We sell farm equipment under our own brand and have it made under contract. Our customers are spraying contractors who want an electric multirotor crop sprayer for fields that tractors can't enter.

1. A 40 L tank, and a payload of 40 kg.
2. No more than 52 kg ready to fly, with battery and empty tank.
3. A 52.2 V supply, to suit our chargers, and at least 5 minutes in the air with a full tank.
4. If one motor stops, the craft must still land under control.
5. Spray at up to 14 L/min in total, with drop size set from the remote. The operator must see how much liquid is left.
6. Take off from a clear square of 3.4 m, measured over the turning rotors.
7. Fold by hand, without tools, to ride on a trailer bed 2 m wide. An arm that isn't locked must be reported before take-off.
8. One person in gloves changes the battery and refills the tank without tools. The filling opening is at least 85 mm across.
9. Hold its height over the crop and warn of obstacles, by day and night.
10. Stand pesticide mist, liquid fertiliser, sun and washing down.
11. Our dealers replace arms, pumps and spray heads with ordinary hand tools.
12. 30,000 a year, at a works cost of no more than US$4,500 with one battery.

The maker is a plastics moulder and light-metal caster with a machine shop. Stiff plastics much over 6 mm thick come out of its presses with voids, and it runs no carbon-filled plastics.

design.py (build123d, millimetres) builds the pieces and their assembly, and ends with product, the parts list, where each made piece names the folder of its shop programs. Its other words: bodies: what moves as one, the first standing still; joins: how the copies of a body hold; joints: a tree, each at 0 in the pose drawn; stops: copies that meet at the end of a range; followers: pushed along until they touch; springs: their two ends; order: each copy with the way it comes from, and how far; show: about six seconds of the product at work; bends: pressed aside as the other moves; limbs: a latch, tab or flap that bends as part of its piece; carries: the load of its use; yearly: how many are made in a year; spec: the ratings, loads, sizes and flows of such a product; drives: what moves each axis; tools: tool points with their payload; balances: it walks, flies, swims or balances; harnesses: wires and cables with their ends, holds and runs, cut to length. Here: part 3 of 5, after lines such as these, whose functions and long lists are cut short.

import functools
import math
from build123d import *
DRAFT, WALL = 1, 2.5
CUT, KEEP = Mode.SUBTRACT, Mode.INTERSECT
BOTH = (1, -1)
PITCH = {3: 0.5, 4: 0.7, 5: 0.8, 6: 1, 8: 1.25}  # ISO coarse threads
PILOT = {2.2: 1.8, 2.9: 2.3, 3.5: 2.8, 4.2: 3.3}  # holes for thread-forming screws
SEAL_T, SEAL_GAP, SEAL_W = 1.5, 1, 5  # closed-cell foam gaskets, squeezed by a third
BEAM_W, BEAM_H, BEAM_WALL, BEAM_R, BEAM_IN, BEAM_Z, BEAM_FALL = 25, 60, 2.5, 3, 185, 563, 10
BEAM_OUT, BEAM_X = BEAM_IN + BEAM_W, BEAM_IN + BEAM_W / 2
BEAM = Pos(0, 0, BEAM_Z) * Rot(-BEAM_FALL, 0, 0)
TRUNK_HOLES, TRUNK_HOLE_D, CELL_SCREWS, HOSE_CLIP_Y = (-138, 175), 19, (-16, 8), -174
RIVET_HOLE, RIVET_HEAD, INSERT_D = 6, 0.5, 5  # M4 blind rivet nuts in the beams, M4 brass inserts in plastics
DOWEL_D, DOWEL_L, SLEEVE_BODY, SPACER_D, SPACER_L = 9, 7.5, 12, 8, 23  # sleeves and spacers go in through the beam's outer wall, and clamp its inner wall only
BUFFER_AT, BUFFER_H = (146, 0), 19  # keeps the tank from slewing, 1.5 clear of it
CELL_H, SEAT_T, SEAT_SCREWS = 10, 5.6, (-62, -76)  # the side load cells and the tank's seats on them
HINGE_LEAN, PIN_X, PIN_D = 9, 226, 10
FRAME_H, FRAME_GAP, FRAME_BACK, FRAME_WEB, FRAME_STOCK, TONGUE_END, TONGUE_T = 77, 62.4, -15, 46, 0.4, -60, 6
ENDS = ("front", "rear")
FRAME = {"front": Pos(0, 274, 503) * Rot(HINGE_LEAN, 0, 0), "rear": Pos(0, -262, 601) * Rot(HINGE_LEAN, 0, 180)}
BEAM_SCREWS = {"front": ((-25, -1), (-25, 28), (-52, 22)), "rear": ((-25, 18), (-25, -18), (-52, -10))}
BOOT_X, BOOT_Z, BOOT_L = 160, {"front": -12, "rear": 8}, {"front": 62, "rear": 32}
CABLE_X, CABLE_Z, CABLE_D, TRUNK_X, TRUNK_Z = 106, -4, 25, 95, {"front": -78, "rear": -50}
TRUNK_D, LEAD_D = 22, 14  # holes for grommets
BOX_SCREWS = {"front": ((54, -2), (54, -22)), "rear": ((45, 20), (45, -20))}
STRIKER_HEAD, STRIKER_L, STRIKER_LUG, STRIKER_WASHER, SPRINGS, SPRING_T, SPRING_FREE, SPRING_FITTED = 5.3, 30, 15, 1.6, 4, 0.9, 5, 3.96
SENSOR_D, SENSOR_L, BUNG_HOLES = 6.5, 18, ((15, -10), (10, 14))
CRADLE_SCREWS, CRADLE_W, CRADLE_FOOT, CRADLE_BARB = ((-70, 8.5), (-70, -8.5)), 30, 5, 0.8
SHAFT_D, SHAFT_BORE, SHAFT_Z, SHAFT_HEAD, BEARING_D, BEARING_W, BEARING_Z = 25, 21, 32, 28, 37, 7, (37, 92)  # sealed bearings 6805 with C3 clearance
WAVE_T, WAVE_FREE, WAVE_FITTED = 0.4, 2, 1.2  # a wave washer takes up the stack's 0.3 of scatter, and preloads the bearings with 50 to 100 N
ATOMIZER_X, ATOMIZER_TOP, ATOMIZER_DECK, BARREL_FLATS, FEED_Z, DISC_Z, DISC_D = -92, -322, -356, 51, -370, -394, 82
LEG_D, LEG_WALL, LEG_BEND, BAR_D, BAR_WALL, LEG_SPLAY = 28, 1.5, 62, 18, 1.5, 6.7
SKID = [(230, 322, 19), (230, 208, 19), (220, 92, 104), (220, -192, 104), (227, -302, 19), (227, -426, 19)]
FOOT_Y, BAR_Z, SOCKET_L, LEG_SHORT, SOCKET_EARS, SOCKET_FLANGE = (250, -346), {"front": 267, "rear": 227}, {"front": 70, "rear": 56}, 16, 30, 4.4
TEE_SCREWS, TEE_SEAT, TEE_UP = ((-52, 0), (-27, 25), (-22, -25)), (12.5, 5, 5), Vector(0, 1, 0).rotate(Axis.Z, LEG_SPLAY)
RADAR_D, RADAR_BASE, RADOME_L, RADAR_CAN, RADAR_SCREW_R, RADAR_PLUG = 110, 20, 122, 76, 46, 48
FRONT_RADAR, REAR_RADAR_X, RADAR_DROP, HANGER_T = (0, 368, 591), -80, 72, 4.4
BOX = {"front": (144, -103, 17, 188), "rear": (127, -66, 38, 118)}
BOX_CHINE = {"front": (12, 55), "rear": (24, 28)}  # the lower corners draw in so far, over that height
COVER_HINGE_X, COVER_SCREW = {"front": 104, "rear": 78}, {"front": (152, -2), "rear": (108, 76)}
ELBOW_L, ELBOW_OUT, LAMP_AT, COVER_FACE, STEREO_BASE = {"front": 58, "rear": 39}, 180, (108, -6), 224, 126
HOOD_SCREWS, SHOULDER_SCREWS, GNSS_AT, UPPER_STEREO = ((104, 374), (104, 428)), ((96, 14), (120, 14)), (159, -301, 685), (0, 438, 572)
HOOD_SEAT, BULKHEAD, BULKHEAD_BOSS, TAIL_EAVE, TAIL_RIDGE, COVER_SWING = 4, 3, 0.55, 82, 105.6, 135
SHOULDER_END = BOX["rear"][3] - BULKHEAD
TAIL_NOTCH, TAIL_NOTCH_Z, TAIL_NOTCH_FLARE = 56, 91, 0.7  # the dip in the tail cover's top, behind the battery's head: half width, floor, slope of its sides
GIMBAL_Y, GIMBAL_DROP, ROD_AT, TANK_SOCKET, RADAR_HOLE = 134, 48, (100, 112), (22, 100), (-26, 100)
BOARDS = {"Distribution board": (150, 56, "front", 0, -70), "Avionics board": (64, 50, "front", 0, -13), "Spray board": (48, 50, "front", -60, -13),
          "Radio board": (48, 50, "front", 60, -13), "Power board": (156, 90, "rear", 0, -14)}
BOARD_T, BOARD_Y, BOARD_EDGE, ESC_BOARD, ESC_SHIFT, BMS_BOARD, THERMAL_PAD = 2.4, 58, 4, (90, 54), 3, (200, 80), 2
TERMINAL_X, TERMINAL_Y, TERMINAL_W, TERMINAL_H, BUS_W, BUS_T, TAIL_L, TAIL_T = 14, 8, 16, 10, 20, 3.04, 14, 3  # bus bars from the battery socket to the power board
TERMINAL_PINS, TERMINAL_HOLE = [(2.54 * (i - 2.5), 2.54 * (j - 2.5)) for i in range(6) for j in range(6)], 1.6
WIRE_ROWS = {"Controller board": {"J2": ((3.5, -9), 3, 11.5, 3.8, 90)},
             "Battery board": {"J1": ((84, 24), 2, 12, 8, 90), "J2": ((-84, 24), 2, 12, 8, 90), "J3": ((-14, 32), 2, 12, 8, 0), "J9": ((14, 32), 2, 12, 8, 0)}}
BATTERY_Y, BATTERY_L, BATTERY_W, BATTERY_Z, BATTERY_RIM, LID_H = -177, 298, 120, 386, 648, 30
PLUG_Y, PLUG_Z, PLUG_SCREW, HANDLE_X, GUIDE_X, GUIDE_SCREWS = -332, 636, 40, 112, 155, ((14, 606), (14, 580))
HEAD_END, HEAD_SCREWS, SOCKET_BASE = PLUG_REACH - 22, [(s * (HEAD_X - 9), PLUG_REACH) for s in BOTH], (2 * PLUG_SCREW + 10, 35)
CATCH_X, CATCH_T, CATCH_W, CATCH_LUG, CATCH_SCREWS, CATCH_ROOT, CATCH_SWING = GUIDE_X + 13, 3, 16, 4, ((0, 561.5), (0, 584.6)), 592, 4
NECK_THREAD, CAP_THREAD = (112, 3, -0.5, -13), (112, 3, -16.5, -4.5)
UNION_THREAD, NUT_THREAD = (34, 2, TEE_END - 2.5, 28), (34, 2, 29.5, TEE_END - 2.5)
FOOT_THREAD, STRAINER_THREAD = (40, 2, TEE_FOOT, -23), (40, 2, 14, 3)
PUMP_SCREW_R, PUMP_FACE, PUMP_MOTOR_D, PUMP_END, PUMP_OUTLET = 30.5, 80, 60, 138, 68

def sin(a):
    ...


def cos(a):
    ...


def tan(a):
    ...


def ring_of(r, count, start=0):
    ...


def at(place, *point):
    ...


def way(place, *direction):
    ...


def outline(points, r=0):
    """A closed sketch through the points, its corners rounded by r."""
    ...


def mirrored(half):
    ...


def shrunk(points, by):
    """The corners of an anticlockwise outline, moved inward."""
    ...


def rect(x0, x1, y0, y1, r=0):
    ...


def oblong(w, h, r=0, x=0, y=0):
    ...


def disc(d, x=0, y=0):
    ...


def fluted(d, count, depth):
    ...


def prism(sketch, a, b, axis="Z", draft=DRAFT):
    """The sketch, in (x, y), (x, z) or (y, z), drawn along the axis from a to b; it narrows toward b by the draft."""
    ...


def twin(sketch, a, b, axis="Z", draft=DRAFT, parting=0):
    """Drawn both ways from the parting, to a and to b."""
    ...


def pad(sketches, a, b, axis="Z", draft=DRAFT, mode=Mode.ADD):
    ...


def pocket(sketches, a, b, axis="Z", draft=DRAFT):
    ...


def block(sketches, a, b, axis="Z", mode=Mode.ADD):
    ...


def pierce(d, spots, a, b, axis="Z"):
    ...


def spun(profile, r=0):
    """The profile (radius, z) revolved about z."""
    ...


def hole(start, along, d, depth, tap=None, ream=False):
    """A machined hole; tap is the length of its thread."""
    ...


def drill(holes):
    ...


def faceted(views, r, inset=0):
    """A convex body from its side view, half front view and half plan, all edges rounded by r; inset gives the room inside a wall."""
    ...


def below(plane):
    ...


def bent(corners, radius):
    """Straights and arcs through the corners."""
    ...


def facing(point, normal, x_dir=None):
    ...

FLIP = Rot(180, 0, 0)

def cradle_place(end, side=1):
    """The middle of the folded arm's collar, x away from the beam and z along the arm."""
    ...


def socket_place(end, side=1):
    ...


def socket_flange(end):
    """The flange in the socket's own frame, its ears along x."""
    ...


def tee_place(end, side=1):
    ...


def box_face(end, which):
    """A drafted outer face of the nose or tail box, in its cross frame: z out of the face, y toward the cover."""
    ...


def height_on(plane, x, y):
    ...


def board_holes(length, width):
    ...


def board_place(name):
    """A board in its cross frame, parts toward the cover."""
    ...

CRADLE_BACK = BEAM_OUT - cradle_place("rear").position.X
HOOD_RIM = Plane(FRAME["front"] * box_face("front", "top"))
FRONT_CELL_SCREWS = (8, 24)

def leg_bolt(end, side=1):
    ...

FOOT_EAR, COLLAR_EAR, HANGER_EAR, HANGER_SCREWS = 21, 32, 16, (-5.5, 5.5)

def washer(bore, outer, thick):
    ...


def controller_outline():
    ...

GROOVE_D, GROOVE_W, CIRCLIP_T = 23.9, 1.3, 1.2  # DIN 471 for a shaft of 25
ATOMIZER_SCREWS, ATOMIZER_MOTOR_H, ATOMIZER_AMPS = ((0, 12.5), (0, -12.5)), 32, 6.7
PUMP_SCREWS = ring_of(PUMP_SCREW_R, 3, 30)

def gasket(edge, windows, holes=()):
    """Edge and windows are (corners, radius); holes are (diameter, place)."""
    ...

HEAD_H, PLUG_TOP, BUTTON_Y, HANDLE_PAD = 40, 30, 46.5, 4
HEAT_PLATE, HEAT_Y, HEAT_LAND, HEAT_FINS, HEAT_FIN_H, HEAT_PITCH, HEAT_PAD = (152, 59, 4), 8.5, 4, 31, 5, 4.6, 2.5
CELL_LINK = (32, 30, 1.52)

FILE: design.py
def make_pack_fuse():
    with BuildPart() as fuse:  # stands in for the middle link
        block(oblong(*CELL_LINK[:2], 3), 0, CELL_LINK[2])
        block(oblong(12, 18, 1), 0, 7)
    return fuse.part


TAP_BASE = 0.8


def make_tap_fuse():
    with BuildPart() as fuse:  # on a cell link; the tap's wire is soldered to its free end, at the origin
        block(rect(-14, 2.2, -2, 2), 0, TAP_BASE)
        block(rect(-13, -3, -1.5, 1.5), 0, TAP_BASE + 3)
    return fuse.part


def make_heat_plate():
    length, width, thick = HEAT_PLATE
    with BuildPart() as plate:
        pad(oblong(length, width, 3), 0, thick, draft=2.5)
        pad([oblong(2.1, width - 2 * HEAT_LAND - 2, 0, (k - HEAT_FINS // 2) * HEAT_PITCH) for k in range(HEAT_FINS)], thick, thick + HEAT_FIN_H, draft=4.3)
    return plate.part


def make_heat_pad():
    with BuildPart() as sheet:
        block(oblong(*HEAT_PLATE[:2]), 0, HEAT_PAD)
    return sheet.part


def make_battery_plug():
    top = BATTERY_RIM + PLUG_TOP - PLUG_Z
    with BuildPart() as plug:
        block(oblong(66, 24, 3), 10, top)
        block(oblong(2 * PLUG_SCREW + 10, 12, 3), top - WALL, top)
        block([oblong(3.2, 16.2, x=x) for x in (-21, -7, 7, 21)], 10, 27, mode=CUT)
        pierce(3.8, [(s * PLUG_SCREW, 0) for s in BOTH], 0, top)
    return plug.part


def make_battery_socket():
    with BuildPart() as socket:
        block(oblong(66, 26, 3), 0, 10)
        block(oblong(*SOCKET_BASE, 3), 0, 3)
        block([oblong(3, 16, x=x) for x in (-21, -7, 7, 21)], 10, 26)
        pierce(3.4, [(s * PLUG_SCREW, 0) for s in BOTH], 0, 3)
    return socket.part


def make_socket_tail():
    with BuildPart() as tail:
        block(oblong(BUS_W, TAIL_T), -TAIL_L, 0)
    return tail.part


def terminal_place(s):
    """On the power board, in the rear frame."""
    return board_place("Power board") * Pos(s * TERMINAL_X, TERMINAL_Y, BOARD_T)


def bus_legs():
    """From the bar's screw to its knee, and on to its end on the socket's tail."""
    end = at((FRAME["rear"] * terminal_place(1) * Pos(0, 0, TERMINAL_H)).inverse(), 0, PLUG_Y - TAIL_T / 2, PLUG_Z - 2)
    return end.Y + end.Z / tan(HINGE_LEAN), -end.Z / sin(HINGE_LEAN)


def make_bus_bar():
    knee, leg = bus_legs()
    lift = BUS_T / 2
    bend = Vector(0, knee + lift * tan(HINGE_LEAN / 2), lift)
    end = bend + Vector(0, cos(HINGE_LEAN), -sin(HINGE_LEAN)) * (leg + lift * tan(HINGE_LEAN / 2))
    with BuildPart() as bar:
        with BuildSketch(Plane((0, -BUS_W / 2, lift), x_dir=(1, 0, 0), z_dir=(0, 1, 0))):
            Rectangle(BUS_W, BUS_T)
        sweep(path=bent([(0, -BUS_W / 2, lift), bend, end], BUS_T + lift))
        fillet([e for e in bar.edges() if abs(e.length - BUS_T) < 0.01 and not -1 < e.center().Y < end.Y - 1], 2)
        pierce(6.6, [(0, 0)], 0, BUS_T)
    return bar.part


def make_power_terminal():
    with BuildPart() as terminal:  # drawn without its 36 pins
        block(oblong(TERMINAL_W, TERMINAL_W), 0, TERMINAL_H)
        pierce(6, [(0, 0)], 1, TERMINAL_H)
    return terminal.part


def make_thermistor():
    with BuildPart() as bead:
        block(oblong(5, 10, 2), 0, 3)
    return bead.part


def make_power_button():
    with BuildPart() as button:
        add(spun([(0, -9), (6, -9), (6, 0), (7, 0), (7, 1.5), (4.5, 1.5), (4.5, 2.5), (0, 2.5)]))
    return button.part


# ---------------------------------------------------------------- nose and tail
def box_rim(end):
    half, bottom, top, rim = BOX[end]
    grow = (rim - FRAME_WEB) * tan(DRAFT)
    return -half - grow, half + grow, bottom - grow, top + grow


def box_chine(end):
    (_, half, low, _), (inward, high) = box_rim(end), BOX_CHINE[end]
    return [(half - inward, low), (half, low + high)]


def box_mouth(end):
    """The outline that the cover closes on; at the tail a bulkhead fills it above the box's roof."""
    _, half, _, high = box_rim(end)
    if end == "front":
        return mirrored([*box_chine(end), (half, high)])
    notch = [(TAIL_NOTCH + TAIL_NOTCH_FLARE * (z - TAIL_NOTCH_Z), z) for z in (TAIL_RIDGE, TAIL_NOTCH_Z)]
    return mirrored([*box_chine(end), (half, TAIL_EAVE), (half + TAIL_EAVE - TAIL_RIDGE, TAIL_RIDGE), *notch])


def cover_gasket(end):
    return (box_mouth(end), 11), [(shrunk(box_mouth(end), SEAL_W), 11 - SEAL_W)]


def make_nose_gasket():
    return gasket(*cover_gasket("front"))


def make_tail_gasket():
    return gasket(*cover_gasket("rear"))


def lead_ports(end):
    """Where thin leads pass the box's walls, z outward."""
    top, under = box_face(end, "top"), box_face(end, "bottom")
    ports = {f"elbow {s}": elbow_place(end, s) * Pos(0, 15) for s in BOTH}
    if end == "front":
        return ports | {"radar": top * Pos(0, 100), "stereo": top * Pos(0, 146), "cameras": under * Pos(0, GIMBAL_Y - 50)}
    return ports | {"radar": under * Pos(*RADAR_HOLE)} | {f"GNSS {s}": top * Pos(s * 95, 75) for s in BOTH}


def cover_hinge_z(end):
    return box_rim(end)[2] - 6.5


def hinge_lug(end, x, width, toward):
    """A knuckle under the rim, on the box (toward = -1) or on its cover (1)."""
    rim, z = BOX[end][3], cover_hinge_z(end)
    face = rim + SEAL_GAP * (toward > 0)
    side = prism(disc(10, rim, z), x - width, x + width, "X", 0).fuse(prism(outline([(face, z), (rim + toward * 3.5, z - 3.5), (rim + toward * 13, z + 8.3), (face, z + 8.6)]), x - width, x + width, "X", 0))
    if toward > 0:  # a toe that meets the box, and stops the open cover
        side += prism(outline([(rim - 3.5, z - 3), (rim - 0.6, z - 8.8), (face, z - 8.8), (rim + 3.5, z - 3)]), x - width, x + width, "X", 0)
    return side & twin(oblong(width, 60, 0, x, z), rim - 20, rim + 20, "Y", parting=face)


def elbow_place(end, s):
    return box_face(end, s) * Pos(-s * BOOT_Z[end], FRAME_WEB + BOOT_L[end], 0)


@functools.cache
def box_moulding(end):
    half, _, top, rim = BOX[end]
    floor, section = FRAME_WEB + 3, outline(mirrored([*box_chine(end), box_rim(end)[1::2]]), 11)
    posts = [(p.X, p.Z) for name, row in BOARDS.items() if row[2] == end for p in (at(board_place(name), *h, 0) for h in board_holes(*row[:2]))]
    with BuildPart() as box:
        pad(section, rim, FRAME_WEB, "Y")
        if end == "rear":
            pad(outline(box_mouth(end), 11), rim, SHOULDER_END, "Y")
        pocket(Face(section.outer_wire().offset_2d(-3)), rim, floor, "Y")
        pad([disc(7, *p) for p in posts], floor, BOARD_Y, "Y")
        pierce(PILOT[2.9], posts, floor, BOARD_Y, "Y")
        add([hinge_lug(end, s * COVER_HINGE_X[end] + x, 4.4, -1) for s in BOTH for x in (-12.6, -4.2, 4.2, 12.6)])
        if end == "front":
            ears = [(s * COVER_SCREW[end][0], COVER_SCREW[end][1]) for s in BOTH]
            pad([oblong(12, 10.4, 4.5, x - math.copysign(0.8, x), z) for x, z in ears], rim, rim - 10, "Y")
            pierce(INSERT_D, ears, rim, rim - 10, "Y")
            for x in (HOOD_SCREWS[0][0], -HOOD_SCREWS[0][0]):  # ribs for the hood's inserts
                add(prism(rect(x - 7.5, x + 7.5, top - 5.45, top + 8), floor, rim - 16, "Y") & below(Plane(box_face(end, "top")).offset(-1)))
        else:
            level, screws = Plane(FRAME[end].inverse() * Pos(0, 0, PLUG_Z - SEAL_GAP)), [(s * COVER_SCREW[end][0], COVER_SCREW[end][1]) for s in BOTH]
            add(prism(rect(-50, 50, top - 1.4, top + 30), rim, FRAME_WEB, "Y", 0.6) & below(level))  # a level plinth for the battery socket; water runs off on both sides of it
            add(prism(rect(-47, 47, top - 6, top + 30), rim, floor, "Y", 0.6) & below(level.offset(-3.2)), mode=CUT)
            pad([disc(9, *p) for p in screws], SHOULDER_END, SHOULDER_END - BULKHEAD_BOSS, "Y", 10)
            pierce(4.5, screws, SHOULDER_END - 1, rim, "Y")
            for s in BOTH:
                pad(rect(s * (half - 1.5), s * 180, -36, -32.5), rim, 82, "Y")  # ledges under the cable elbows
                pad(rect(s * (half - 1.5), s * 180, -36, -19, 2), rim, rim - 3, "Y")
    return box.part


def box_holes(end):
    rim, inside = BOX[end][3], FRAME[end].inverse()

    def through(place, x, y, d):
        return hole(at(place, x, y, 0), way(place, 0, 0, -1), d, 5)

    def plumb(x, y, z, d, depth):
        return hole(at(inside, x, y, z), way(inside, 0, 0, -1), d, depth)

    holes = [through(port, 0, 0, LEAD_D) for port in lead_ports(end).values()]
    for s in BOTH:
        holes += [hole((s * x, FRAME_WEB, z), (0, 1, 0), d, 4) for x, z, d in [(CABLE_X, CABLE_Z, 25), (TRUNK_X, TRUNK_Z[end], TRUNK_D), *[(*p, 5.5) for p in BOX_SCREWS[end]]]]
        holes += [hole((s * (COVER_HINGE_X[end] + 15), rim, cover_hinge_z(end)), (-s, 0, 0), 3.2, 31)]
        holes += [through(elbow_place(end, s), 0, ELBOW_L[end] - 9, 3.4)]
    under = box_face(end, "bottom")
    if end == "front":
        holes += [plumb(s * x, y, height_on(HOOD_RIM, x, y), INSERT_D, 8) for s in BOTH for x, y in HOOD_SCREWS]
        holes += [through(under, s * x, y, d) for s in BOTH for x, y, d in ((*ROD_AT, 8), (22, GIMBAL_Y - 30, 3.4))]
        return holes
    holes += [plumb(s * x, PLUG_Y + y, PLUG_Z, d, 6) for s in BOTH for x, y, d in ((PLUG_SCREW, 0, 3.4), (TERMINAL_X, -2, BUS_W + 3))]
    return holes + [through(under, *TANK_SOCKET, 16)]


def electronics_box(end):
    with BuildPart() as box:
        add(box_moulding(end))
        drill(box_holes(end))
    return box.part


def make_nose_box():
    return electronics_box("front")


def make_tail_box():
    return electronics_box("rear")


def cover_views(end):
    (_, half, low, high), rim, (inward, rise) = box_rim(end), BOX[end][3], BOX_CHINE[end]
    chines = [((s * (half - inward), rim, low), (s * rise, 0.04 * rise, -inward)) for s in BOTH]
    if end == "front":
        return ([(rim - 40, low - 0.8), (rim + 15, low + 0.3), (COVER_FACE - 6, low + 26), (COVER_FACE, -32), (COVER_FACE, high - 2), (rim - 40, high + 2)], [],
                [(half + 2, rim - 40), (half - 1.8, COVER_FACE)], *chines)
    return ([(rim - 40, low - 0.8), (rim + 26, low + 0.5), (186, -20), (170, 74), (146, 104), (rim - 40, 108)], [], [(half + 1, rim - 40), (half - 1, 160)], *chines,
            *[((s * half, rim, TAIL_EAVE), (s, 0.12, 1)) for s in BOTH], *[((s * 72, 186, -20), (s * 0.5, 1, 0.17)) for s in BOTH])


NOSE_SCOOP = ([(COVER_FACE - 22, -130), (260, -130), (260, 50), (COVER_FACE - 4, 50)], [], [(48, COVER_FACE - 22), (92, 250)])
TAIL_DIP = ([(BOX["rear"][3] - 50, TAIL_NOTCH_Z + 1.5), (BOX["rear"][3] + 100, TAIL_NOTCH_Z - 3), (220, 150), (60, 150)], [], [],
            *[((s * TAIL_NOTCH, BOX["rear"][3], TAIL_NOTCH_Z), (s, -0.04, -TAIL_NOTCH_FLARE)) for s in BOTH])


@functools.cache
def cover_moulding(end):
    rim, screws = BOX[end][3], [(s * COVER_SCREW[end][0], COVER_SCREW[end][1]) for s in BOTH]
    skin, room = [faceted(cover_views(end), 12, inset) for inset in (0, WALL)]
    lamps = [(s * LAMP_AT[0], LAMP_AT[1]) for s in BOTH]
    with BuildPart() as cover:
        if end == "front":
            add(skin - faceted(NOSE_SCOOP, 8))
            pad([oblong(66, 40, 17, *p) for p in lamps], COVER_FACE - 8, COVER_FACE + 3, "Y", 6)
            add(room - faceted(NOSE_SCOOP, 8, -WALL), mode=CUT)
            pocket([oblong(56.6, 30.6, 13, *p) for p in lamps], COVER_FACE + 3, COVER_FACE - 0.5, "Y", 2)
            pocket([oblong(48.6, 23.6, 10, *p) for p in lamps], COVER_FACE, COVER_FACE - 8, "Y", 1)
            pad([oblong(13, 12, 3, x - math.copysign(1, x), z) for x, z in screws], rim, rim + 4, "Y")
        else:
            add(skin - faceted(TAIL_DIP, 9))
            add(room.cut(faceted(TAIL_DIP, 9, -WALL), *[prism(disc(15, *p), 190, rim - 1, "Y") for p in screws]), mode=CUT)
            pocket([disc(11, *p) for p in screws], 190, rim + 4, "Y")
        block(oblong(500, 500), rim + SEAL_GAP, 0, "Y", CUT)
        pad([disc(9, *p) for p in screws], rim + SEAL_GAP, rim, "Y", 10)  # limit the gasket's squeeze
        add([hinge_lug(end, s * COVER_HINGE_X[end] + e * 17.4, 4.4, 1) for s in BOTH for e in BOTH])
        pierce(4.5, screws, rim - 1, rim + 5, "Y")
    return cover.part


def cover_holes(end):
    return [hole((s * COVER_HINGE_X[end] + e * 19.5, BOX[end][3], cover_hinge_z(end)), (-e, 0, 0), 2.9, 7) for s in BOTH for e in BOTH]


def box_cover(end):
    with BuildPart() as cover:
        add(cover_moulding(end))
        drill(cover_holes(end))
    return cover.part


def make_nose_cover():
    return box_cover("front")


def make_tail_cover():
    return box_cover("rear")


HOOD = ([(241, 480), (461, 480), (458, 560), (350, 586), (244, 604)], [(192, 480), (189, 566), (160, 604)], [],
        *[((s * 150, 458, 548), (s, 0.27, 0.06)) for s in BOTH], *[((s * 136, 458, 562), (s, 0.42, 1)) for s in BOTH])
PEDESTAL = ([(284, 500), (456, 500), (447, FRONT_RADAR[2]), (300, FRONT_RADAR[2])], [(96, 500), (78, FRONT_RADAR[2])], [])
LENS_BOSS, LENS_FACE = 26, 454
HOOD_HOLES = [hole((s * STEREO_BASE / 2, LENS_FACE, UPPER_STEREO[2]), (0, -1, 0), 16, 13) for s in BOTH]

RADAR_SCREWS = ring_of(RADAR_SCREW_R, 3, 30)


@functools.cache
def hood_body(inset=0):
    x, y, z = FRONT_RADAR
    seat = spun([(0, z - inset), (RADAR_D / 2 + 4 + inset / 2, z - inset), (RADAR_D / 2 + 24 + inset, z + 30), (0, z + 30)]).moved(Pos(x, y, 0))
    return faceted(HOOD, 8, inset).fuse(faceted(PEDESTAL, 8, inset)).fuse(*[lens_boss(inset).moved(Pos(s * STEREO_BASE / 2, 0, UPPER_STEREO[2])) for s in BOTH]) - seat


def lens_boss(inset):
    r, low = LENS_BOSS / 2 - inset, -40
    foot, shoulder = r / cos(4) - low * tan(4), (r * cos(4), r * sin(4))
    arch = Face(Wire([Edge.make_three_point_arc(shoulder, (0, r), (-shoulder[0], shoulder[1])), *Wire.make_polygon([(-shoulder[0], shoulder[1]), (-foot, low), (foot, low), shoulder], close=False).edges()]))
    return prism(arch, 410, LENS_FACE + 5, "Y", 0) & prism(rect(-30, 30, 400, LENS_FACE - inset - low * tan(DRAFT)), low - 1, 30)


@functools.cache
def hood_moulding():
    x, y, z = FRONT_RADAR
    screws = [(s * u, v) for s in BOTH for u, v in HOOD_SCREWS]
    with BuildPart() as hood:
        add(hood_body())
        add(hood_body(WALL).cut(*[prism(disc(15.5, *p), 610, 520) for p in screws]), mode=CUT)
        add(below(HOOD_RIM), mode=CUT)
        add(prism(outline([(-60, 0), (-60, 67), (0, 45), (82, 40), (96, 0)]), -250, 250, "X", 0).moved(FRAME["front"]), mode=CUT)  # clears the cross frame
        for p in screws:
            pocket(disc(11, *p), 610, height_on(HOOD_RIM, *p) + HOOD_SEAT)
        pierce(4.5, screws, 500, 600)
        pierce(RADAR_CAN + 0.6, [(x, y)], z - 5, z + 1)
        pierce(3.8, [(x + u, y + v) for u, v in RADAR_SCREWS], z - 5, z + 1)
    return hood.part


def make_nose_hood():
    with BuildPart() as hood:
        add(hood_moulding())
        drill(HOOD_HOLES)
    return hood.part


def shoulder_views():
    """In the rear frame; its end backs the tail box's bulkhead."""
    rim = SHOULDER_END
    return ([(-12, 0), (rim + 0.7, 0), (rim - 1.2, 104), (60, 92), (-8, 68)], [(194, 0), (190, 66), (128, 92), (100, 106)], [], ((75, 0, 0), (-1, 0, 0.03)), ((196, 62, 0), (58, 68, 2)))


def gnss_place(s):
    """In the rear frame."""
    return Pos(at(FRAME["rear"].inverse(), -s * GNSS_AT[0], *GNSS_AT[1:])) * Rot(HINGE_LEAN, 0, 0)


@functools.cache
def shoulder_moulding(s):
    views = shoulder_views()
    skin, room = [faceted(views, 7, t).fuse(spun([(0, -t), (23 - t, -t), (30 - t, -30), (0, -30)]).moved(gnss_place(1))) for t in (0, WALL)]
    (x, z), rim = COVER_SCREW["rear"], SHOULDER_END
    with BuildPart() as shoulder:
        add(skin)
        add(room - prism(rect(x - 6, x + 6, rim - 5.7, rim + 5), 120, z - 6), mode=CUT)
        block(oblong(500, 500), 40, -20, mode=CUT)
        for p in SHOULDER_SCREWS:
            add(prism(disc(14.5, *p), 110, FRAME_H / 2 - (p[1] - 6) * tan(DRAFT)) & faceted(views, 7, 1))
            pocket(disc(10.5, *p), 110, 42)
        pierce(4.5, SHOULDER_SCREWS, 30, 50)
    return shoulder.part if s > 0 else shoulder.part.mirror(Plane.YZ)


def shoulder_holes(s):
    (x, z), rim = COVER_SCREW["rear"], SHOULDER_END
    return [hole((s * x, rim - 0.7, z), (0, -1, 0), INSERT_D, 6), hole(gnss_place(s).position, way(gnss_place(s), 0, 0, -1), 16, 4)]


def tail_shoulder(s):
    with BuildPart() as shoulder:
        add(shoulder_moulding(s))
        drill(shoulder_holes(s))
    return shoulder.part


def make_left_shoulder():
    return tail_shoulder(1)


def make_right_shoulder():
    return tail_shoulder(-1)


def elbow_moulding(end):
    length, high = ELBOW_L[end], ELBOW_OUT - BOX[end][0]
    with BuildPart() as elbow:
        for inset, mode in ((0, Mode.ADD), (WALL, CUT)):
            shell = prism(rect(inset - 24, 24 - inset, inset, length - inset, 9 - inset), 0, high - inset)
            add(shell.fillet(7 - inset, shell.edges().group_by(Axis.Z)[-1]), mode=mode)
        pad(oblong(12.5, 14, 5, 0, length - 8.2), high - 2.4, 0)
        pocket(disc(8.4, 0, length - 9), high, 3)
        pierce(3.4, [(0, length - 9)], 0, 4)
    return elbow.part


def elbow_holes(end):
    p = at(elbow_place(end, 1).inverse(), BOOT_X, FRAME_WEB + BOOT_L[end], BOOT_Z[end])
    return [hole(p, way(elbow_place(end, 1).inverse(), 0, 1, 0), 16, 4)]


def cable_elbow(end):
    with BuildPart() as elbow:
        add(elbow_moulding(end))
        drill(elbow_holes(end))
    return elbow.part


def make_front_cable_elbow():
    return cable_elbow("front")


def make_rear_cable_elbow():
    return cable_elbow("rear")


def boot(length):
    folds = round(length / 6)
    skin = [(10.5 + 3 * (k % 2), 1 + k * (length - 2) / (2 * folds)) for k in range(2 * folds + 1)]
    with BuildPart() as bellows:
        add(spun([(6.5, -3), (8, -3), (8, 0), (10.5, 0), *skin, (10.5, length), (8, length), (8, length + 2.5), (6.5, length + 2.5), (6.5, length - 1), *[(r - 2, z) for r, z in reversed(skin)], (6.5, 1)]))
    return bellows.part


def make_front_boot():
    return boot(BOOT_L["front"])


def make_rear_boot():
    return boot(BOOT_L["rear"])


def make_radar_base():
    r, can = RADAR_D / 2, RADAR_CAN / 2
    with BuildPart() as base:
        add(spun([(6, -30), (can - 2, -30), (can - 0.5, -28), (can, 0), (r + 1, 0), (r + 1.4, RADAR_BASE), (r - 1.5, RADAR_BASE), (r - 1.7, RADAR_BASE + 2), (r - 2.6, RADAR_BASE + 2),
                  (r - 2.9, 3), (can - 2.5, 3), (can - 3, -27), (6.1, -27)]))
        pad([disc(8, *p) for p in RADAR_SCREWS], 3, 12)
        pierce(PILOT[3.5], RADAR_SCREWS, 0, 10)
    return base.part


def radome(stub):
    r = RADAR_D / 2
    with BuildPart() as dome:
        for inset, mode in ((0, Mode.ADD), (2, CUT)):
            shell = prism(disc(2 * (r + 0.6 - inset)), 0, RADOME_L - inset, draft=0.7)
            add(shell.fillet(6 - inset, shell.edges().group_by(Axis.Z)[-1]), mode=mode)
        if stub:
            pad(disc(16.3), RADOME_L - 1, RADOME_L + stub)
            pocket(disc(12.3), RADOME_L - 3, RADOME_L + stub - 2)
    return dome.part


def make_front_radome():
    return radome(0)


def make_rear_radome():
    return radome(10)


def make_radar_scanner():
    with BuildPart() as scanner:  # its plug and motor
        add(spun([(0, -RADAR_PLUG), (3.5, -RADAR_PLUG), (4.5, -43), (5.9, -42), (5.9, -35), (5, -35), (5, -33), (5.9, -33), (5.9, -27), (32, -27), (32, 14), (8, 16), (8, 28), (0, 28)]))
        block(oblong(92, 16, 3), 26, 132)
    return scanner.part


STEREO_SCREWS = ((34, 0), (-34, 0))


def make_stereo_camera():
    with BuildPart() as camera:
        block(oblong(STEREO_BASE + 20, 22, 10), -12, 0)
        block([disc(16, s * STEREO_BASE / 2) for s in BOTH], 0, 14)
        pocket([disc(12, s * STEREO_BASE / 2) for s in BOTH], 14, 12, draft=40)
        pierce(3.4, STEREO_SCREWS, -12, 0)
    return camera.part


def make_gimbal_yoke():
    """z down from the nose box, y forward."""
    with BuildPart() as yoke:
        block(rect(-30, 30, -36, 12, 4), 0, 4)
        block(rect(-40, 40, 6, 16, 2), 0, 22)
        for x0, x1 in ((-42, -21), (21, 26)):
            block([disc(36, 0, GIMBAL_DROP), rect(-14, 10, 2, GIMBAL_DROP)], x0, x1, "X")
        pad([disc(3.6, y, GIMBAL_DROP + z) for y, z in ring_of(13.5, 3, 90)], -42, -42.8, "X", 30)  # screw heads of the motor's cover
        pierce(6.1, [(0, GIMBAL_DROP)], -30, 25, "X")
        pierce(3.4, [(s * 22, -30) for s in BOTH], 0, 4)
        pierce(3, [(x, 13) for x, _ in STEREO_SCREWS], 7, 16, "Y")
    return yoke.part


def make_gimbal_camera():
    with BuildPart() as camera:
        block(disc(32), -20, 20, "X")
        block(disc(6), -30, 25, "X")
        block(disc(25), 0, 18, "Y")
        block(fluted(28, 14, 0.8), 17, 21, "Y")
        pocket(disc(20), 21, 19, "Y", 40)
    return camera.part


def make_head_lamp():
    with BuildPart() as lamp:
        block(oblong(56, 30, 12.8), 0, 4)
        block(oblong(48, 23, 9.8), -12, 0)
        pocket([disc(19, s * 13) for s in BOTH], 4, 0.5, draft=55)
    return lamp.part


def make_gnss_antenna():
    with BuildPart() as antenna:
        add(spun([(0, -8), (8, -8), (8, 0), (20.5, 0), (19.5, 31), (17.5, 33), (0, 33)]))
    return antenna.part


def make_rod_antenna():
    with BuildPart() as antenna:
        add(spun([(0, -6), (4, -6), (4, 0), (6.5, 0), (5, 76), (3, 79), (0, 80)]))
    return antenna.part


def make_arm_sensor():
    return make_dowel(SENSOR_D, SENSOR_L)


def grommet(hole_d, bore, length):
    with BuildPart() as seal:
        add(spun([(bore / 2, 2), (hole_d / 2 + 1.5, 2), (hole_d / 2 + 1.5, 0), (hole_d / 2 + 0.3, 0), (hole_d / 2 + 0.3, 1 - length), (hole_d / 2 - 0.5, -length), (bore / 2 + 0.7, -length), (bore / 2, -2)]))
    return seal.part


def make_arm_grommet():
    return grommet(CABLE_D, 15, 8)


def make_trunk_grommet():
    return grommet(TRUNK_D, 16, 4.5)


def make_lead_grommet():
    return grommet(LEAD_D, 7, 4.5)  # drawn without its membrane


def make_beam_grommet():
    return grommet(TRUNK_HOLE_D, 16, 3.5)


def make_tank_socket():
    with BuildPart() as socket:  # M12, L-coded
        add(spun([(0, -12), (8, -12), (8, 0), (10, 0), (10, 3), (7.5, 3), (7.5, 12), (0, 12)]))
    return socket.part


def make_hose_clip():
    with BuildPart() as clip:  # its foot on z = 0, the hose along y
        block(oblong(14, 12, 2), 0, 2)
        block([disc(14, 13, 7), rect(0, 13, 0, 2)], -6, 6, "Y")
        pierce(10, [(13, 7)], -6, 6, "Y")
        pierce(4.5, [(0, 0)], 0, 2)
    return clip.part


# ---------------------------------------------------------------- circuit boards
def bare_board(length, width, wired=None, edge=None):
    with BuildPart() as board:
        with BuildSketch():
            if edge:
                add(outline(edge, 1))
            else:
                Rectangle(length, width)
                with Locations(*board_holes(length, width)):
                    Circle(1.6, mode=CUT)
            for middle, count, pitch, d, turn in WIRE_ROWS.get(wired, {}).values():
                with Locations(Pos(*middle) * Rot(0, 0, turn)), GridLocations(pitch, 0, count, 1):
                    Circle(d / 2, mode=CUT)
        extrude(amount=BOARD_T)
    return board.part


def make_distribution_board():
    return bare_board(*BOARDS["Distribution board"][:2])


def make_avionics_board():
    return bare_board(*BOARDS["Avionics board"][:2])


def make_spray_board():
    return bare_board(*BOARDS["Spray board"][:2])


def make_radio_board():
    return bare_board(*BOARDS["Radio board"][:2])


def make_power_board():
    with BuildPart() as board:
        add(bare_board(*BOARDS["Power board"][:2]))
        pierce(TERMINAL_HOLE, [(s * TERMINAL_X + x, TERMINAL_Y + y) for s in BOTH for x, y in TERMINAL_PINS], 0, BOARD_T)
    return board.part


def make_battery_board():
    return bare_board(*BMS_BOARD, "Battery board")


def make_controller_board():
    return bare_board(*ESC_BOARD, "Controller board", controller_outline())


# ---------------------------------------------------------------- standard parts
HEADS = {"ISO4762": {3: (5.5, 3, 2.5), 4: (7, 4, 3), 5: (8.5, 5, 4), 6: (10, 6, 5)}, "ISO7380": {3: (5.7, 1.65, 2), 4: (7.6, 2.2, 2.5), 5: (9.5, 2.75, 3), 6: (10.5, 3.3, 4), 8: (14, 4.4, 5)},
         "TAPPING": {2.2: (4.2, 1.83, 1.5), 2.9: (5.5, 2.4, 2), 3.5: (6.6, 2.9, 2.5), 4.2: (8, 3.5, 3)}}  # across, high, key
LOCK_NUTS = {3: (5.5, 2.4, 4), 4: (7, 3.2, 5), 6: (10, 5.2, 7), 8: (13, 6.8, 9.2)}  # across flats, height of the hexagon, whole height


def make_screw(name):
    kind, size = name.split()
    d, length = map(float, size.lstrip("M").split("x"))
    across, high, key = HEADS[kind][d]
    tip = [(0.1 * d, -length), (d / 2, 0.8 * d - length)] if kind == "TAPPING" else [(0.38 * d, -length), (d / 2, 0.12 * d - length)]
    side, crown = {"ISO4762": (0.9, 0.45), "ISO7380": (0.25, 0.27), "TAPPING": (0.58, 0.33)}[kind]
    with BuildPart() as screw:
        add(spun([(0, -length), *tip, (d / 2, 0), (across / 2, 0), (across / 2, side * high), (crown * across, high), (0, high)]))
        block(hexagon(key), 0.45 * high, high, mode=CUT)
    return screw.part


def hexagon(flats):
    return outline(ring_of(flats / 2 / cos(30), 6))


def make_lock_nut(d):
    flats, body, high = LOCK_NUTS[d]
    with BuildPart() as nut:
        block(hexagon(flats), 0, body)
        pad(disc(flats - 0.4), body, high, draft=15)
        pierce(d, [(0, 0)], 0, high)
    return nut.part


def make_latch_striker():
    with BuildPart() as bolt:  # class 10.9
        block(hexagon(13), 0, STRIKER_HEAD)
        add(spun([(0, -STRIKER_L), (3.4, -STRIKER_L), (4, 0.6 - STRIKER_L), (4, 0), (0, 0)]))
    return bolt.part


def make_set_screw():
    with BuildPart() as grub:
        add(spun([(0, -6), (1.55, -6), (2, -5.5), (2, 0), (0, 0)]))
        block(hexagon(2), -2.5, 0, mode=CUT)
    return grub.part


def make_rivet_nut():
    r = RIVET_HOLE / 2
    with BuildPart() as nut:  # drawn before its neck is folded behind the wall
        add(spun([(2.35, RIVET_HEAD), (3.45, RIVET_HEAD), (3.45, 0), (r, 0), (r, -9.6), (r - 0.4, -10), (2, -10), (2, -5.5), (2.35, -5.5)]))
    return nut.part


def make_insert(length):
    with BuildPart() as insert:
        block(disc(INSERT_D), -length, 0)
        pierce(4, [(0, 0)], -length, 0)
    return insert.part


def panel_nut(d, flats, thick):
    with BuildPart() as nut:
        block(hexagon(flats), 0, thick)
        pierce(d, [(0, 0)], 0, thick)
    return nut.part


def make_antenna_nut():
    return panel_nut(8, 10, 2)


def make_button_nut():
    return panel_nut(12, 14, 2)


def make_socket_nut():
    return panel_nut(16, 19, 3)


def make_beam_spacer():
    return washer(4.3, SPACER_D, SPACER_L)


def make_tank_buffer():
    with BuildPart() as buffer:
        add(spun([(0, -10), (2, -10), (2, 0), (10, 0), (9, 8), (5.5, 16), (2, BUFFER_H), (0, BUFFER_H)]))
    return buffer.part


def make_dowel(d, length):
    with BuildPart() as dowel:
        block(disc(d), 0, length)
        chamfer(dowel.edges().filter_by(GeomType.CIRCLE), d / 12)
    return dowel.part


def make_o_ring(bore, cord):
    with BuildPart() as ring:
        Torus((bore + cord) / 2, cord / 2)
    return ring.part


def bearing_ring(seat, land, play):
    """The balls are drawn as a ridge in the outer ring, which runs in the inner ring's raceway"""
    middle = BEARING_W / 2
    race = [(land, middle - 1.6 - play), (13.8 - play, middle - 1.6 - play), (13.8 - play, middle + 1.6 + play), (land, middle + 1.6 + play)]
    with BuildPart() as ring:
        add(spun([(seat / 2, 0), (land, 0), *race, (land, BEARING_W), (seat / 2, BEARING_W)]))
    return ring.part


def make_bearing_outer_ring():
    return bearing_ring(BEARING_D, 14.7, 0)


def make_bearing_inner_ring():
    return bearing_ring(SHAFT_D, 14.4, 0.06)


def make_wave_washer():
    crests = [(5 * k, (WAVE_FITTED - WAVE_T) * (k % 2)) for k in range(-3, 4)]
    with BuildPart() as spring:  # as fitted, its waves drawn straight
        add(washer(SHAFT_D + 0.3, 29, WAVE_FITTED))
        block(outline(crests + [(x, z + WAVE_T) for x, z in reversed(crests)]), -20, 20, "Y", KEEP)
    return spring.part


def make_circlip():
    with BuildPart() as clip:
        block([disc(GROOVE_D + 4.8, 0, 0.6), rect(-6.1, 6.1, -15.2, -8, 0.5)], 0, CIRCLIP_T)
        block([disc(GROOVE_D), rect(-2.1, 2.1, -20, 0)], 0, CIRCLIP_T, mode=CUT)
    return clip.part


# ---------------------------------------------------------------- pieces
BLACK, GREY, COATED = "#1c1d1f plastic", "#8d939b plastic", "#1a1b1d paint"
MADE = {
    ("aluminium 6061-T6", COATED): ["Right side beam", "Left side beam", "Right skid", "Left skid", "Front crossbar", "Rear crossbar"],
    ("aluminium A380", COATED): ["Front frame", "Rear frame", "Front right root", "Front left root", "Rear left root", "Rear right root", "Latch link", "Motor mount",
                                 "Controller case", "Motor base", "Motor bell", "Blade clamp", "Clamp cap", "Open clamp cap", "Heat plate"],
    ("sintered steel", "blackened steel"): ["Latch lever"],
    ("PA6-GF30", BLACK): ["Arm cradle", "Battery guide", "Front leg socket", "Rear leg socket", "Tee half a", "Tee half b", "Radar hanger", "Radar stay", "Right tank seat", "Left tank seat",
                          "Pod shroud", "Motor cover", "Lance half a", "Lance half b", "Lance collar", "Battery handle", "Battery catch"],
    ("PA6-GF30", "#e4e8ee plastic"): ["CCW blade", "CW blade", "CCW spar", "CW spar"],
    ("PP-GF30", BLACK): ["Atomizer barrel", "Atomizer guard", "Atomizer disc", "Pump casing", "Pump can", "Impeller", "Pump cover", "Pump strap", "Union nut", "Strainer cap", "Tank cap"],
    ("HDPE", "#dcdedf plastic"): ["Tank"],
    ("HDPE", BLACK): ["Neck ring", "Sump tee", "Pump saddle", "Flowmeter pad"],
    ("ASA", GREY): ["Nose box", "Tail box", "Nose cover", "Tail cover", "Nose hood", "Left shoulder", "Right shoulder", "Front radome", "Rear radome"],
    ("ASA", "#3c3f44 plastic"): ["Radar base", "Front cable elbow", "Rear cable elbow"],
    ("PC-ABS V0", "#2e3033 plastic"): ["Battery case", "Battery lid"],
    ("PC", "clear"): ["Arm lamp lens"],
    ("TPU", "black rubber"): ["Skid foot", "Battery foot", "Tube bung", "Arm collar", "Controller seal"],
    ("foam", "black rubber"): ["Battery gasket", "Socket gasket", "Nose gasket", "Tail gasket"],  # closed-cell EPDM
    ("stainless steel 304", "stainless steel"): ["Lance stem", "Fold shim"],  # hard-drawn tube, and sheet
    ("stainless steel 420", "stainless steel"): ["Fold pin"],
    ("stainless steel 303", "stainless steel"): ["Motor shaft"],
    ("aluminium 5052-H32", "aluminium"): ["Controller lid"],
    ("aluminium 6061-T6", "aluminium"): ["Beam sleeve"],
    ("copper", "copper"): ["Cell link", "Bus bar"],
    ("FR4", "green"): [*BOARDS, "Battery board", "Controller board"],
}
pieces = {name: {"folder": name.lower().replace(" ", "_"), "material": material, "finish": finish} for (material, finish), names in MADE.items() for name in names}


def thread(d, start, end, pitch=None, male=False):
    return {"male": male, "d": d, "pitch": pitch or PITCH[d], "from": list(start), "to": list(end)}


def buy(name, what, material, finish, grams, threads=()):
    pieces[name] = {"bought": what, "material": material, "finish": finish, "grams": grams, **({"threads": list(threads)} if threads else {})}


def chased(size, male=False, axis=(0, 0, 1)):
    d, pitch, start, end = size
    return thread(d, Vector(axis) * start, Vector(axis) * end, pitch, male)


pieces["Neck ring"]["threads"] = [chased(NECK_THREAD, True)]
pieces["Tank cap"]["threads"] = [chased(CAP_THREAD)]
pieces["Sump tee"]["threads"] = [*[chased(UNION_THREAD, True, (s, 0, 0)) for s in BOTH], chased(FOOT_THREAD, True)]
pieces["Union nut"]["threads"] = [chased(NUT_THREAD)]
pieces["Strainer cap"]["threads"] = [chased(STRAINER_THREAD)]
MOTOR = "frameless brushless outrunner motor 100 x 33, 48 rpm/V, 52 V, 4000 W"
PUMP_MOTOR = "sealed brushless pump motor 52 V 150 W with driver and magnetic coupling"
ATOMIZER_MOTOR, GIMBAL = "sealed brushless motor 42 x 32, 450 rpm/V, 52 V 350 W, with driver", "gimbal servo motor 12 V 4 W with yoke, encoder and 12-megapixel camera"
CONNECTOR = "blade connector for batteries, 4 power blades 16 x 3 with copper tails and 2 signal poles, 80 V 400 A"
buy("Motor stator", MOTOR, "steel", "copper", 880)
buy("Motor rotor", MOTOR, "steel", COATED, 320)
buy("Pump motor", PUMP_MOTOR, "aluminium", COATED, 290, [*[thread(3, (*p, PUMP_FACE + 3), (*p, PUMP_FACE + 11)) for p in PUMP_SCREWS], thread(3, (0, -14, PUMP_END), (0, -14, PUMP_END - 8))])
buy("Pump rotor", PUMP_MOTOR, "steel", "steel", 110)
buy("Impeller magnet", PUMP_MOTOR, "PP", BLACK, 28)
buy("Pump spindle", "ground alumina sleeve 5 x 3 x 24", "ceramic", "white plastic", 1.2)
buy("Atomizer motor", ATOMIZER_MOTOR, "aluminium", COATED, 160, [thread(3, (*p, 0), (*p, 7)) for p in ATOMIZER_SCREWS])
buy("Atomizer shaft", ATOMIZER_MOTOR, "stainless steel 316", "stainless steel", 6, [thread(3, (0, 0, DISC_Z + 2 - ATOMIZER_DECK), (0, 0, DISC_Z - 4.5 - ATOMIZER_DECK), male=True)])
buy("Spray valve", "solenoid valve 12 V 4 W, 6 mm bore, FKM seat", "PP", BLACK, 90)
buy("Feed hose", "silicone hose 12 x 8", "silicone", "#cfdbe4 plastic", 7)
buy("Hose barb", "weld-in hose barb 8 mm", "PP", BLACK, 1)
buy("Wire clip", "spring wire hose clip 12 mm", "stainless spring steel 301", "stainless steel", 0.65)
buy("Hose elbow", "weld-in stem elbow with push-in port 10 mm", "PP", BLACK, 6)
buy("Hose clip", "nylon P-clip 10 mm", "PA6", BLACK, 2)
buy("Strainer", "strainer sleeve 28 x 89, 50 mesh", "PP", "stainless steel", 8)
buy("Strainer gasket", "flat gasket 38 x 31 x 4", "rubber EPDM", "black rubber", 1.4)
buy("Cap gasket", "flat gasket 109.5 x 98 x 2.5", "rubber EPDM", "black rubber", 5)
buy("Vent valve", "umbrella valve 22 for a hole of 3.5", "silicone", "black rubber", 0.7)
buy("Flowmeter", "two-channel electromagnetic flowmeter 12 V 1 W, 12 L/min a channel", "PP", BLACK, 160)
buy("Side load cell", "bending beam load cell 50 kg, 96 x 24 x 10", "aluminium", "aluminium", 55, [thread(4, (0, y, CELL_H), (0, y, 2)) for y in SEAT_SCREWS])
buy("Front load cell", "bracket load cell 50 kg", "aluminium", "aluminium", 85)  # drawn as one with its saddle
buy("Cell", "lithium polymer pouch cell 3.73 V 30 Ah, 18 x 106 x 200", "aluminium", "aluminium", 765)
buy("Battery plug", CONNECTOR, "PBT-GF30 V0", BLACK, 110)
buy("Battery socket", CONNECTOR, "PBT-GF30 V0", BLACK, 70)
buy("Socket tail", CONNECTOR, "copper", "copper", 7.5)
buy("Pack fuse", "strip fuse 80 V 400 A with weld tabs", "copper", "nickel", 16)
buy("Tap fuse", "fuse 80 V 1 A, 10 x 3 x 3, on an insulated solder tab", "copper", "nickel", 0.4)
buy("Heat pad", "self-adhesive thermal pad 152 x 59 x 2.5, 5 W/mK, 4 kV", "silicone", "#7fa3c4 plastic", 57)
buy("Thermistor", "NTC thermistor 10 kilohm with leads", "epoxy", BLACK, 0.3)
buy("Power button", "sealed push button 12 mm, 60 V 0.1 A", "PC", BLACK, 4, [thread(12, (0, 0, 0), (0, 0, -9), 0.75, True)])
buy("Button nut", "panel nut M12 x 0.75", "brass", "nickel", 1, [thread(12, (0, 0, 0), (0, 0, 2), 0.75)])
buy("Radar scanner", "rotating phased-array radar module 12 V 12 W, 1 to 50 m", "aluminium", BLACK, 330)
buy("Stereo camera", "stereo depth camera 12 V 3 W, 126 base, with its own vision processor", "aluminium", "#26282b plastic", 55)  # sends ranges, not pictures
buy("Gimbal yoke", GIMBAL, "aluminium", "#4a4d52 paint", 110, [thread(3, (x, 16, 13), (x, 7, 13)) for x, _ in STEREO_SCREWS])
buy("Gimbal camera", GIMBAL, "aluminium", "#26282b paint", 50)
buy("Head lamp", "twin LED lamp 12 V 5 W", "aluminium", "#d5d8dc paint", 35)
buy("GNSS antenna", "RTK helix antenna with receiver 12 V 1 W, 40 x 33", "ASA", GREY, 35)
buy("Rod antenna", "2.4 and 5.8 GHz rod antenna with coax lead", "TPU", BLACK, 12, [thread(8, (0, 0, 0), (0, 0, -6), 0.75, True)])
buy("Antenna nut", "panel nut M8 x 0.75", "brass", "nickel", 0.6, [thread(8, (0, 0, 0), (0, 0, 2), 0.75)])
buy("Front boot", "corrugated cable boot 27 x 62", "rubber EPDM", "black rubber", 12)
buy("Rear boot", "corrugated cable boot 27 x 32", "rubber EPDM", "black rubber", 6)
buy("Arm sensor", "inductive proximity sensor 6.5 x 18, 2 mm on all metals, 12 V 0.1 W", "stainless steel 304", "stainless steel", 4)
buy("Arm grommet", "split cable grommet 25 x 15", "rubber EPDM", "black rubber", 4)
buy("Trunk grommet", "split cable grommet 22 x 16", "rubber EPDM", "black rubber", 1.5)
buy("Beam grommet", "split cable grommet 19 x 16", "rubber EPDM", "black rubber", 0.9)
buy("Tank socket", "panel socket M12 power, 5 poles, 63 V 16 A", "brass", "nickel", 18, [thread(16, (0, 0, 0), (0, 0, -12), 1.5, True)])
buy("Socket nut", "panel nut M16 x 1.5", "brass", "nickel", 3, [thread(16, (0, 0, 0), (0, 0, 3), 1.5)])
buy("Lead grommet", "split membrane grommet 14, for leads of 2 to 7", "rubber EPDM", "black rubber", 1)
buy("Beam spacer", "aluminium round spacer M4 x 23, plain, outside 8", "aluminium", "aluminium", 2.2)
buy("Tank buffer", "parabolic rubber buffer 20 x 19 with M4 stud", "rubber EPDM", "black rubber", 7, [thread(4, (0, 0, 0), (0, 0, -10), male=True)])
buy("Latch spring", f"stack of {SPRINGS} disc springs DIN 2093 A 16, free length {SPRING_FREE}", "spring steel", "blackened spring steel", 4.2)
buy("Wave washer", f"wave spring washer 25.3 x 29 x {WAVE_T}, free height {WAVE_FREE}", "stainless spring steel 301", "stainless steel", 0.5)
buy("Cell pad", "self-adhesive cell compression pad 200 x 100 x 2", "foam", "black rubber", 8)
buy("Power terminal", "board power terminal M6, 16 x 16, 36 pins, 350 A", "brass", "nickel", 21, [thread(6, (0, 0, TERMINAL_H), (0, 0, 1))])
buy("Hose union", "push-in elbow union 10 mm with mounting eye", "PP", BLACK, 9)
buy("Rivet nut", "blind rivet nut M4, reduced head, sheet 0.5-3, steel", "zinc steel", "zinc steel", 1.1, [thread(4, (0, 0, -5.5), (0, 0, -10))])
buy("Thermal pad", "self-adhesive thermal pad 90 x 54 x 2, 5 W/mK, 4 kV", "silicone", "#7fa3c4 plastic", 24)
buy("Blade washer", "PTFE washer 14.3 x 24 x 0.5", "PTFE", "white plastic", 0.3)
buy("Blade sleeve", "ground spacer sleeve 14 x 8.1 x 20", "stainless steel 420", "stainless steel", 15.8)
buy("Circlip", "shaft circlip DIN 471 25 x 1.2, groove 23.9 x 1.3", "spring steel", "blackened spring steel", 1.8)
for tube in ("Front right tube", "Front left tube", "Rear tube"):  # wound and machined to drawing by a supplier
    buy(tube, f"roll-wrapped carbon fibre tube 50 x 46, cut and drilled as {tube.lower()}", "carbon fibre", "#2b2d31 plastic", 300)
for name, what in {"Bearing inner ring": "BEARING 6805", "Bearing outer ring": "BEARING 6805", "Latch pin": "ISO2338 6x75", "Lever pin": "ISO2338 6x28",
                   "Cover pin": "ISO2338 3x40", "Pump seal": "ORING 49x2", "Union seal": "ORING 23x3", "Latch striker": "ISO4017 M8x30", "Blade ring": "ORING 15x2",
                   "Set screw": "ISO4026 M4x6", "Short insert": "INSERT M4x5", "Long insert": "INSERT M4x8", **{f"Washer M{d}": f"ISO7089 M{d}" for d in (3, 5, 6, 8)},
                   **{f"Lock nut M{d}": f"ISO10511 M{d}" for d in LOCK_NUTS}}.items():
    pieces[name] = {"bought": what}
for name in ("Wire clip", "Circlip", "Wave washer"):
    pieces[name]["flexible"] = True

# ---------------------------------------------------------------- assembly, in the order of the line
places, bodies, joins, joints, drives, stops, bends, order = {}, {"frame": []}, [], [], [], [], [], []
placed, bench, springs, followers = {}, [order], [], []
UP, DOWN = (0, 0, 1), (0, 0, -1)


def copy(name, place, body):
    places.setdefault(name, []).append(place)
    label = f"{name}-{len(places[name])}"
    placed[label] = place
    bodies.setdefault(body, []).append(label)
    return label


def put(labels, place, side=UP, travel=40):
    bench[-1].append({"put": labels, "from": list(way(place, *side)), "travel": travel})


def fit(name, place, body="frame", side=UP, travel=40, **held):
    """Puts a copy in, from that side of its own frame; held names its joins, such as glue=other."""
    label = copy(name, place, body)
    put([label], place, side, travel)
    joins.extend([label, other, how] for how, other in held.items())
    return label


def fit_all(name, place, spots, body="frame", side=UP, travel=40):
    labels = [copy(name, place * Pos(*p), body) for p in spots]
    put(labels, place, side, travel)
    return labels


def screw(size, place, spots=((0, 0),), body="frame", travel=None):
    """Machine screws without a lock nut come with a patch of thread lock."""
    kind, thread_size = size.split()
    name = f"{ {'ISO4762': 'Cap', 'ISO7380': 'Button', 'TAPPING': 'Tapping'}[kind]} screw {thread_size}"
    pieces[name] = {"bought": size, "finish": "stainless steel"}
    return fit_all(name, place, spots, body, travel=travel or float(size.split("x")[1]) + 2)


def begin(group):
    bench[-1].append({"group": group, "steps": []})
    bench.append(bench[-1][-1]["steps"])


def finish(place, side=UP, travel=100):
    bench.pop()
    put(["@" + bench[-1][-1]["group"]], place, side, travel)


def by_way_of(place, *moves):
    """The last step takes these straight moves, from its place outward."""
    bench[-1][-1] = {"put": bench[-1][-1]["put"], "path": [list(at(place, *move) - place.position) for move in moves]}


def turns(name, on, place, axis=UP, **more):
    joints.append({"name": name, "type": "hinge", "on": on, "moves": name, "at": list(place.position), "axis": list(way(place, *axis)), **more})


def rivet_nuts(place, spots, beam):
    joins.extend([nut, beam, "crimp"] for nut in fit_all("Rivet nut", place, spots, travel=12))
    return place * Pos(0, 0, RIVET_HEAD)


BEAMS = {1: "Right side beam", -1: "Left side beam"}


def fit_frame():
    fit("Front frame", FRAME["front"])
    for s in BOTH:
        fit(BEAMS[s], BEAM * Pos(s * BEAM_X, 0, 0), side=(0, -1, 0), travel=70)
    fit("Rear frame", FRAME["rear"], side=(0, 1, 0), travel=70)
    for end in ENDS:
        for s in BOTH:
            wall, spots = FRAME[end] * facing((s * (BEAM_IN + BEAM_WALL), 0, 0), (s, 0, 0), (0, 1, 0)), [(y, s * z) for y, z in BEAM_SCREWS[end]]
            fit_all("Beam sleeve", wall, spots, travel=35)
            fit_all("Washer M6", wall * Pos(0, 0, SPACER_L), spots, travel=10)
            screw("ISO7380 M6x40", wall * Pos(0, 0, SPACER_L + 1.6), spots)
            fit_all("Lock nut M6", wall * FLIP, [(y, -z, BEAM_WALL + TONGUE_T + (y + 4 - FRAME_BACK) * tan(0.7)) for y, z in spots], travel=12)
    for s, side in ((1, "Right"), (-1, "Left")):
        beam = f"{BEAMS[s]}-1"
        fit("Tank buffer", rivet_nuts(BEAM * facing((s * BEAM_IN, *BUFFER_AT), (-s, 0, 0)), [(0, 0)], beam), travel=14)
        for y in TRUNK_HOLES:
            fit("Beam grommet", BEAM * Pos(s * BEAM_X, y, -BEAM_H / 2) * FLIP, press=beam)
        for end in ENDS:
            place = cradle_place(end, s)
            foot = place * facing((CRADLE_BACK, 0, 0), (1, 0, 0), (0, 1, 0))
            rivet_nuts(foot, CRADLE_SCREWS, beam)
            fit("Arm cradle", place, side=(1, 0, 0))
            screw("ISO7380 M4x16", foot * Pos(0, 0, CRADLE_FOOT), CRADLE_SCREWS)
        if s > 0:
            begin("battery guide")
        fit("Battery guide", Pos(0, BATTERY_Y, 0) * Rot(0, 0, 90 - 90 * s), side=(-1, 0, 0))
        if s > 0:
            fit("Battery catch", Pos(0, BATTERY_Y, 0), side=(1, 0, 0))
            screw("TAPPING 3.5x13", facing((CATCH_X + CATCH_T, BATTERY_Y, 0), (1, 0, 0), (0, 1, 0)), CATCH_SCREWS)
            finish(Location(), (-1, 0, 0), 40)
        wall, spots = facing((s * (BEAM_IN + BEAM_WALL), BATTERY_Y, 0), (s, 0, 0), (0, 1, 0)), [(y, s * z) for y, z in GUIDE_SCREWS]
        fit_all("Beam spacer", wall, spots, travel=28)
        screw("TAPPING 4.2x38", wall * Pos(0, 0, SPACER_L), spots)
        cell = rivet_nuts(BEAM * Pos(s * BEAM_X, 0, BEAM_H / 2), [(0, y) for y in CELL_SCREWS], beam)
        cell *= Pos(0, 0, -RIVET_HEAD)
        fit("Side load cell", cell)
        screw("ISO7380 M4x20", cell * Pos(0, 0, CELL_H), [(0, y) for y in CELL_SCREWS])
        fit(f"{side} tank seat", cell * Pos(0, 0, CELL_H))
        screw("ISO7380 M4x12", cell * Pos(0, 0, CELL_H + SEAT_T), [(0, y) for y in SEAT_SCREWS])
        clip = rivet_nuts(BEAM * Pos(s * BEAM_X, HOSE_CLIP_Y, -BEAM_H / 2) * Rot(0, 0, 90 - 90 * s) * FLIP, [(0, 0)], beam)
        fit("Hose clip", clip)
        screw("ISO7380 M4x12", clip * Pos(0, 0, 2))
    fit("Front load cell", FRAME["front"], side=(0, -1, 0))
    screw("ISO4762 M4x16", FRAME["front"] * Pos(0, FRAME_BACK - 8, 0) * Rot(90, 0, 0), [(0, z) for z in FRONT_CELL_SCREWS])


def bolted(size, place, grip, spots=((0, 0),), body="frame", travel=None):
    """Screws through the grip, with lock nuts behind."""
    screw(size, place, spots, body, travel)
    fit_all(f"Lock nut {size.split()[1].split('x')[0]}", place * FLIP, [(x, -y, grip) for x, y in spots], body, travel=8)


def pinch(place, ear, body="frame", screws=(0,)):
    bolted("ISO4762 M3x16", place * Pos(6, ear, 0) * Rot(0, 90, 0), 12, [(z, 0) for z in screws], body)


def bar_place(end):
    return tee_place(end) * Pos(-tee_place(end).position.X, 0, 0)


def fit_landing_gear():
    begin("landing gear")
    for s, name in ((1, "Right skid"), (-1, "Left skid")):
        begin(name.lower())
        tube = fit(name, Location())
        for end, y, x in zip(ENDS, FOOT_Y, (SKID[0][0], SKID[-1][0])):
            foot = Pos(s * x, y, SKID[0][2]) * Rot(0, 0, 90 - 90 * s) * Rot(90, 0, 0)
            fit("Skid foot", foot, side=(0, -1, 0), clamp=tube)
            pinch(foot, FOOT_EAR)
            fit(f"{end.title()} leg socket", socket_place(end, s), side=DOWN, travel=70)
            bolt, reach = leg_bolt(end, s), (LEG_D + 8) / 2 - (SOCKET_L[end] - 1) * tan(0.6)
            bolted("ISO4762 M4x40", bolt * Pos(0, 0, reach), 2 * reach)
        finish(Location(), (s, 0, 0))
        for end in ENDS:
            tee = tee_place(end, s)
            fit("Tee half a", tee, clamp=tube)
            if s > 0:
                bar = fit(f"{end.title()} crossbar", bar_place(end), side=DOWN)
            fit("Tee half b", tee, side=DOWN, clamp=tube)
            outward = Rot(0, 0, 0) if way(tee, 0, 0, 1).Y * tee.position.Y > 0 else FLIP
            for p, seat, size in zip(TEE_SCREWS, TEE_SEAT, ("M4x30", "M4x16", "M4x16")):
                bolted(f"ISO4762 {size}", tee * Pos(*p) * outward * Pos(0, 0, seat), 2 * seat)
            if s > 0 and end == "rear":
                for name, x in (("Radar stay", REAR_RADAR_X + RADAR_BASE + RADOME_L + 1 + HANGER_T / 2), ("Radar hanger", REAR_RADAR_X - HANGER_T / 2)):
                    hanger = facing(bar_place(end).position + Vector(x, 0, 0), (1, 0, 0), (0, 1, 0))
                    if name == "Radar hanger":
                        begin("rear radar")
                        fit(name, hanger, clamp=bar)
                        fit_radar("Rear radome", hanger * Pos(0, -RADAR_DROP, HANGER_T / 2), HANGER_T, "TAPPING 3.5x13")
                        finish(hanger, DOWN, 300)
                    else:
                        fit(name, hanger, side=DOWN, travel=280, clamp=bar)
                    pinch(hanger, HANGER_EAR, screws=HANGER_SCREWS if name == "Radar hanger" else (0,))
    finish(Location(), DOWN)
    for end in ENDS:
        for s in BOTH:
            flange, ears = socket_place(end, s) * socket_flange(end) * Pos(0, 0, SOCKET_FLANGE), [(e * SOCKET_EARS, 0) for e in BOTH]
            fit_all("Washer M5", flange, ears, travel=45)
            screw("ISO4762 M5x12", flange * Pos(0, 0, 1), ears, travel=45)


def fit_radar(dome, place, through, size):
    base = fit("Radar base", place)
    fit("Radar scanner", place, travel=60, glue=base)  # screwed down on a bead of sealant
    fit(dome, place * Pos(0, 0, RADAR_BASE), travel=130, weld=base)
    screw(size, place * Pos(0, 0, -through) * Rot(0, 180, 0), RADAR_SCREWS)
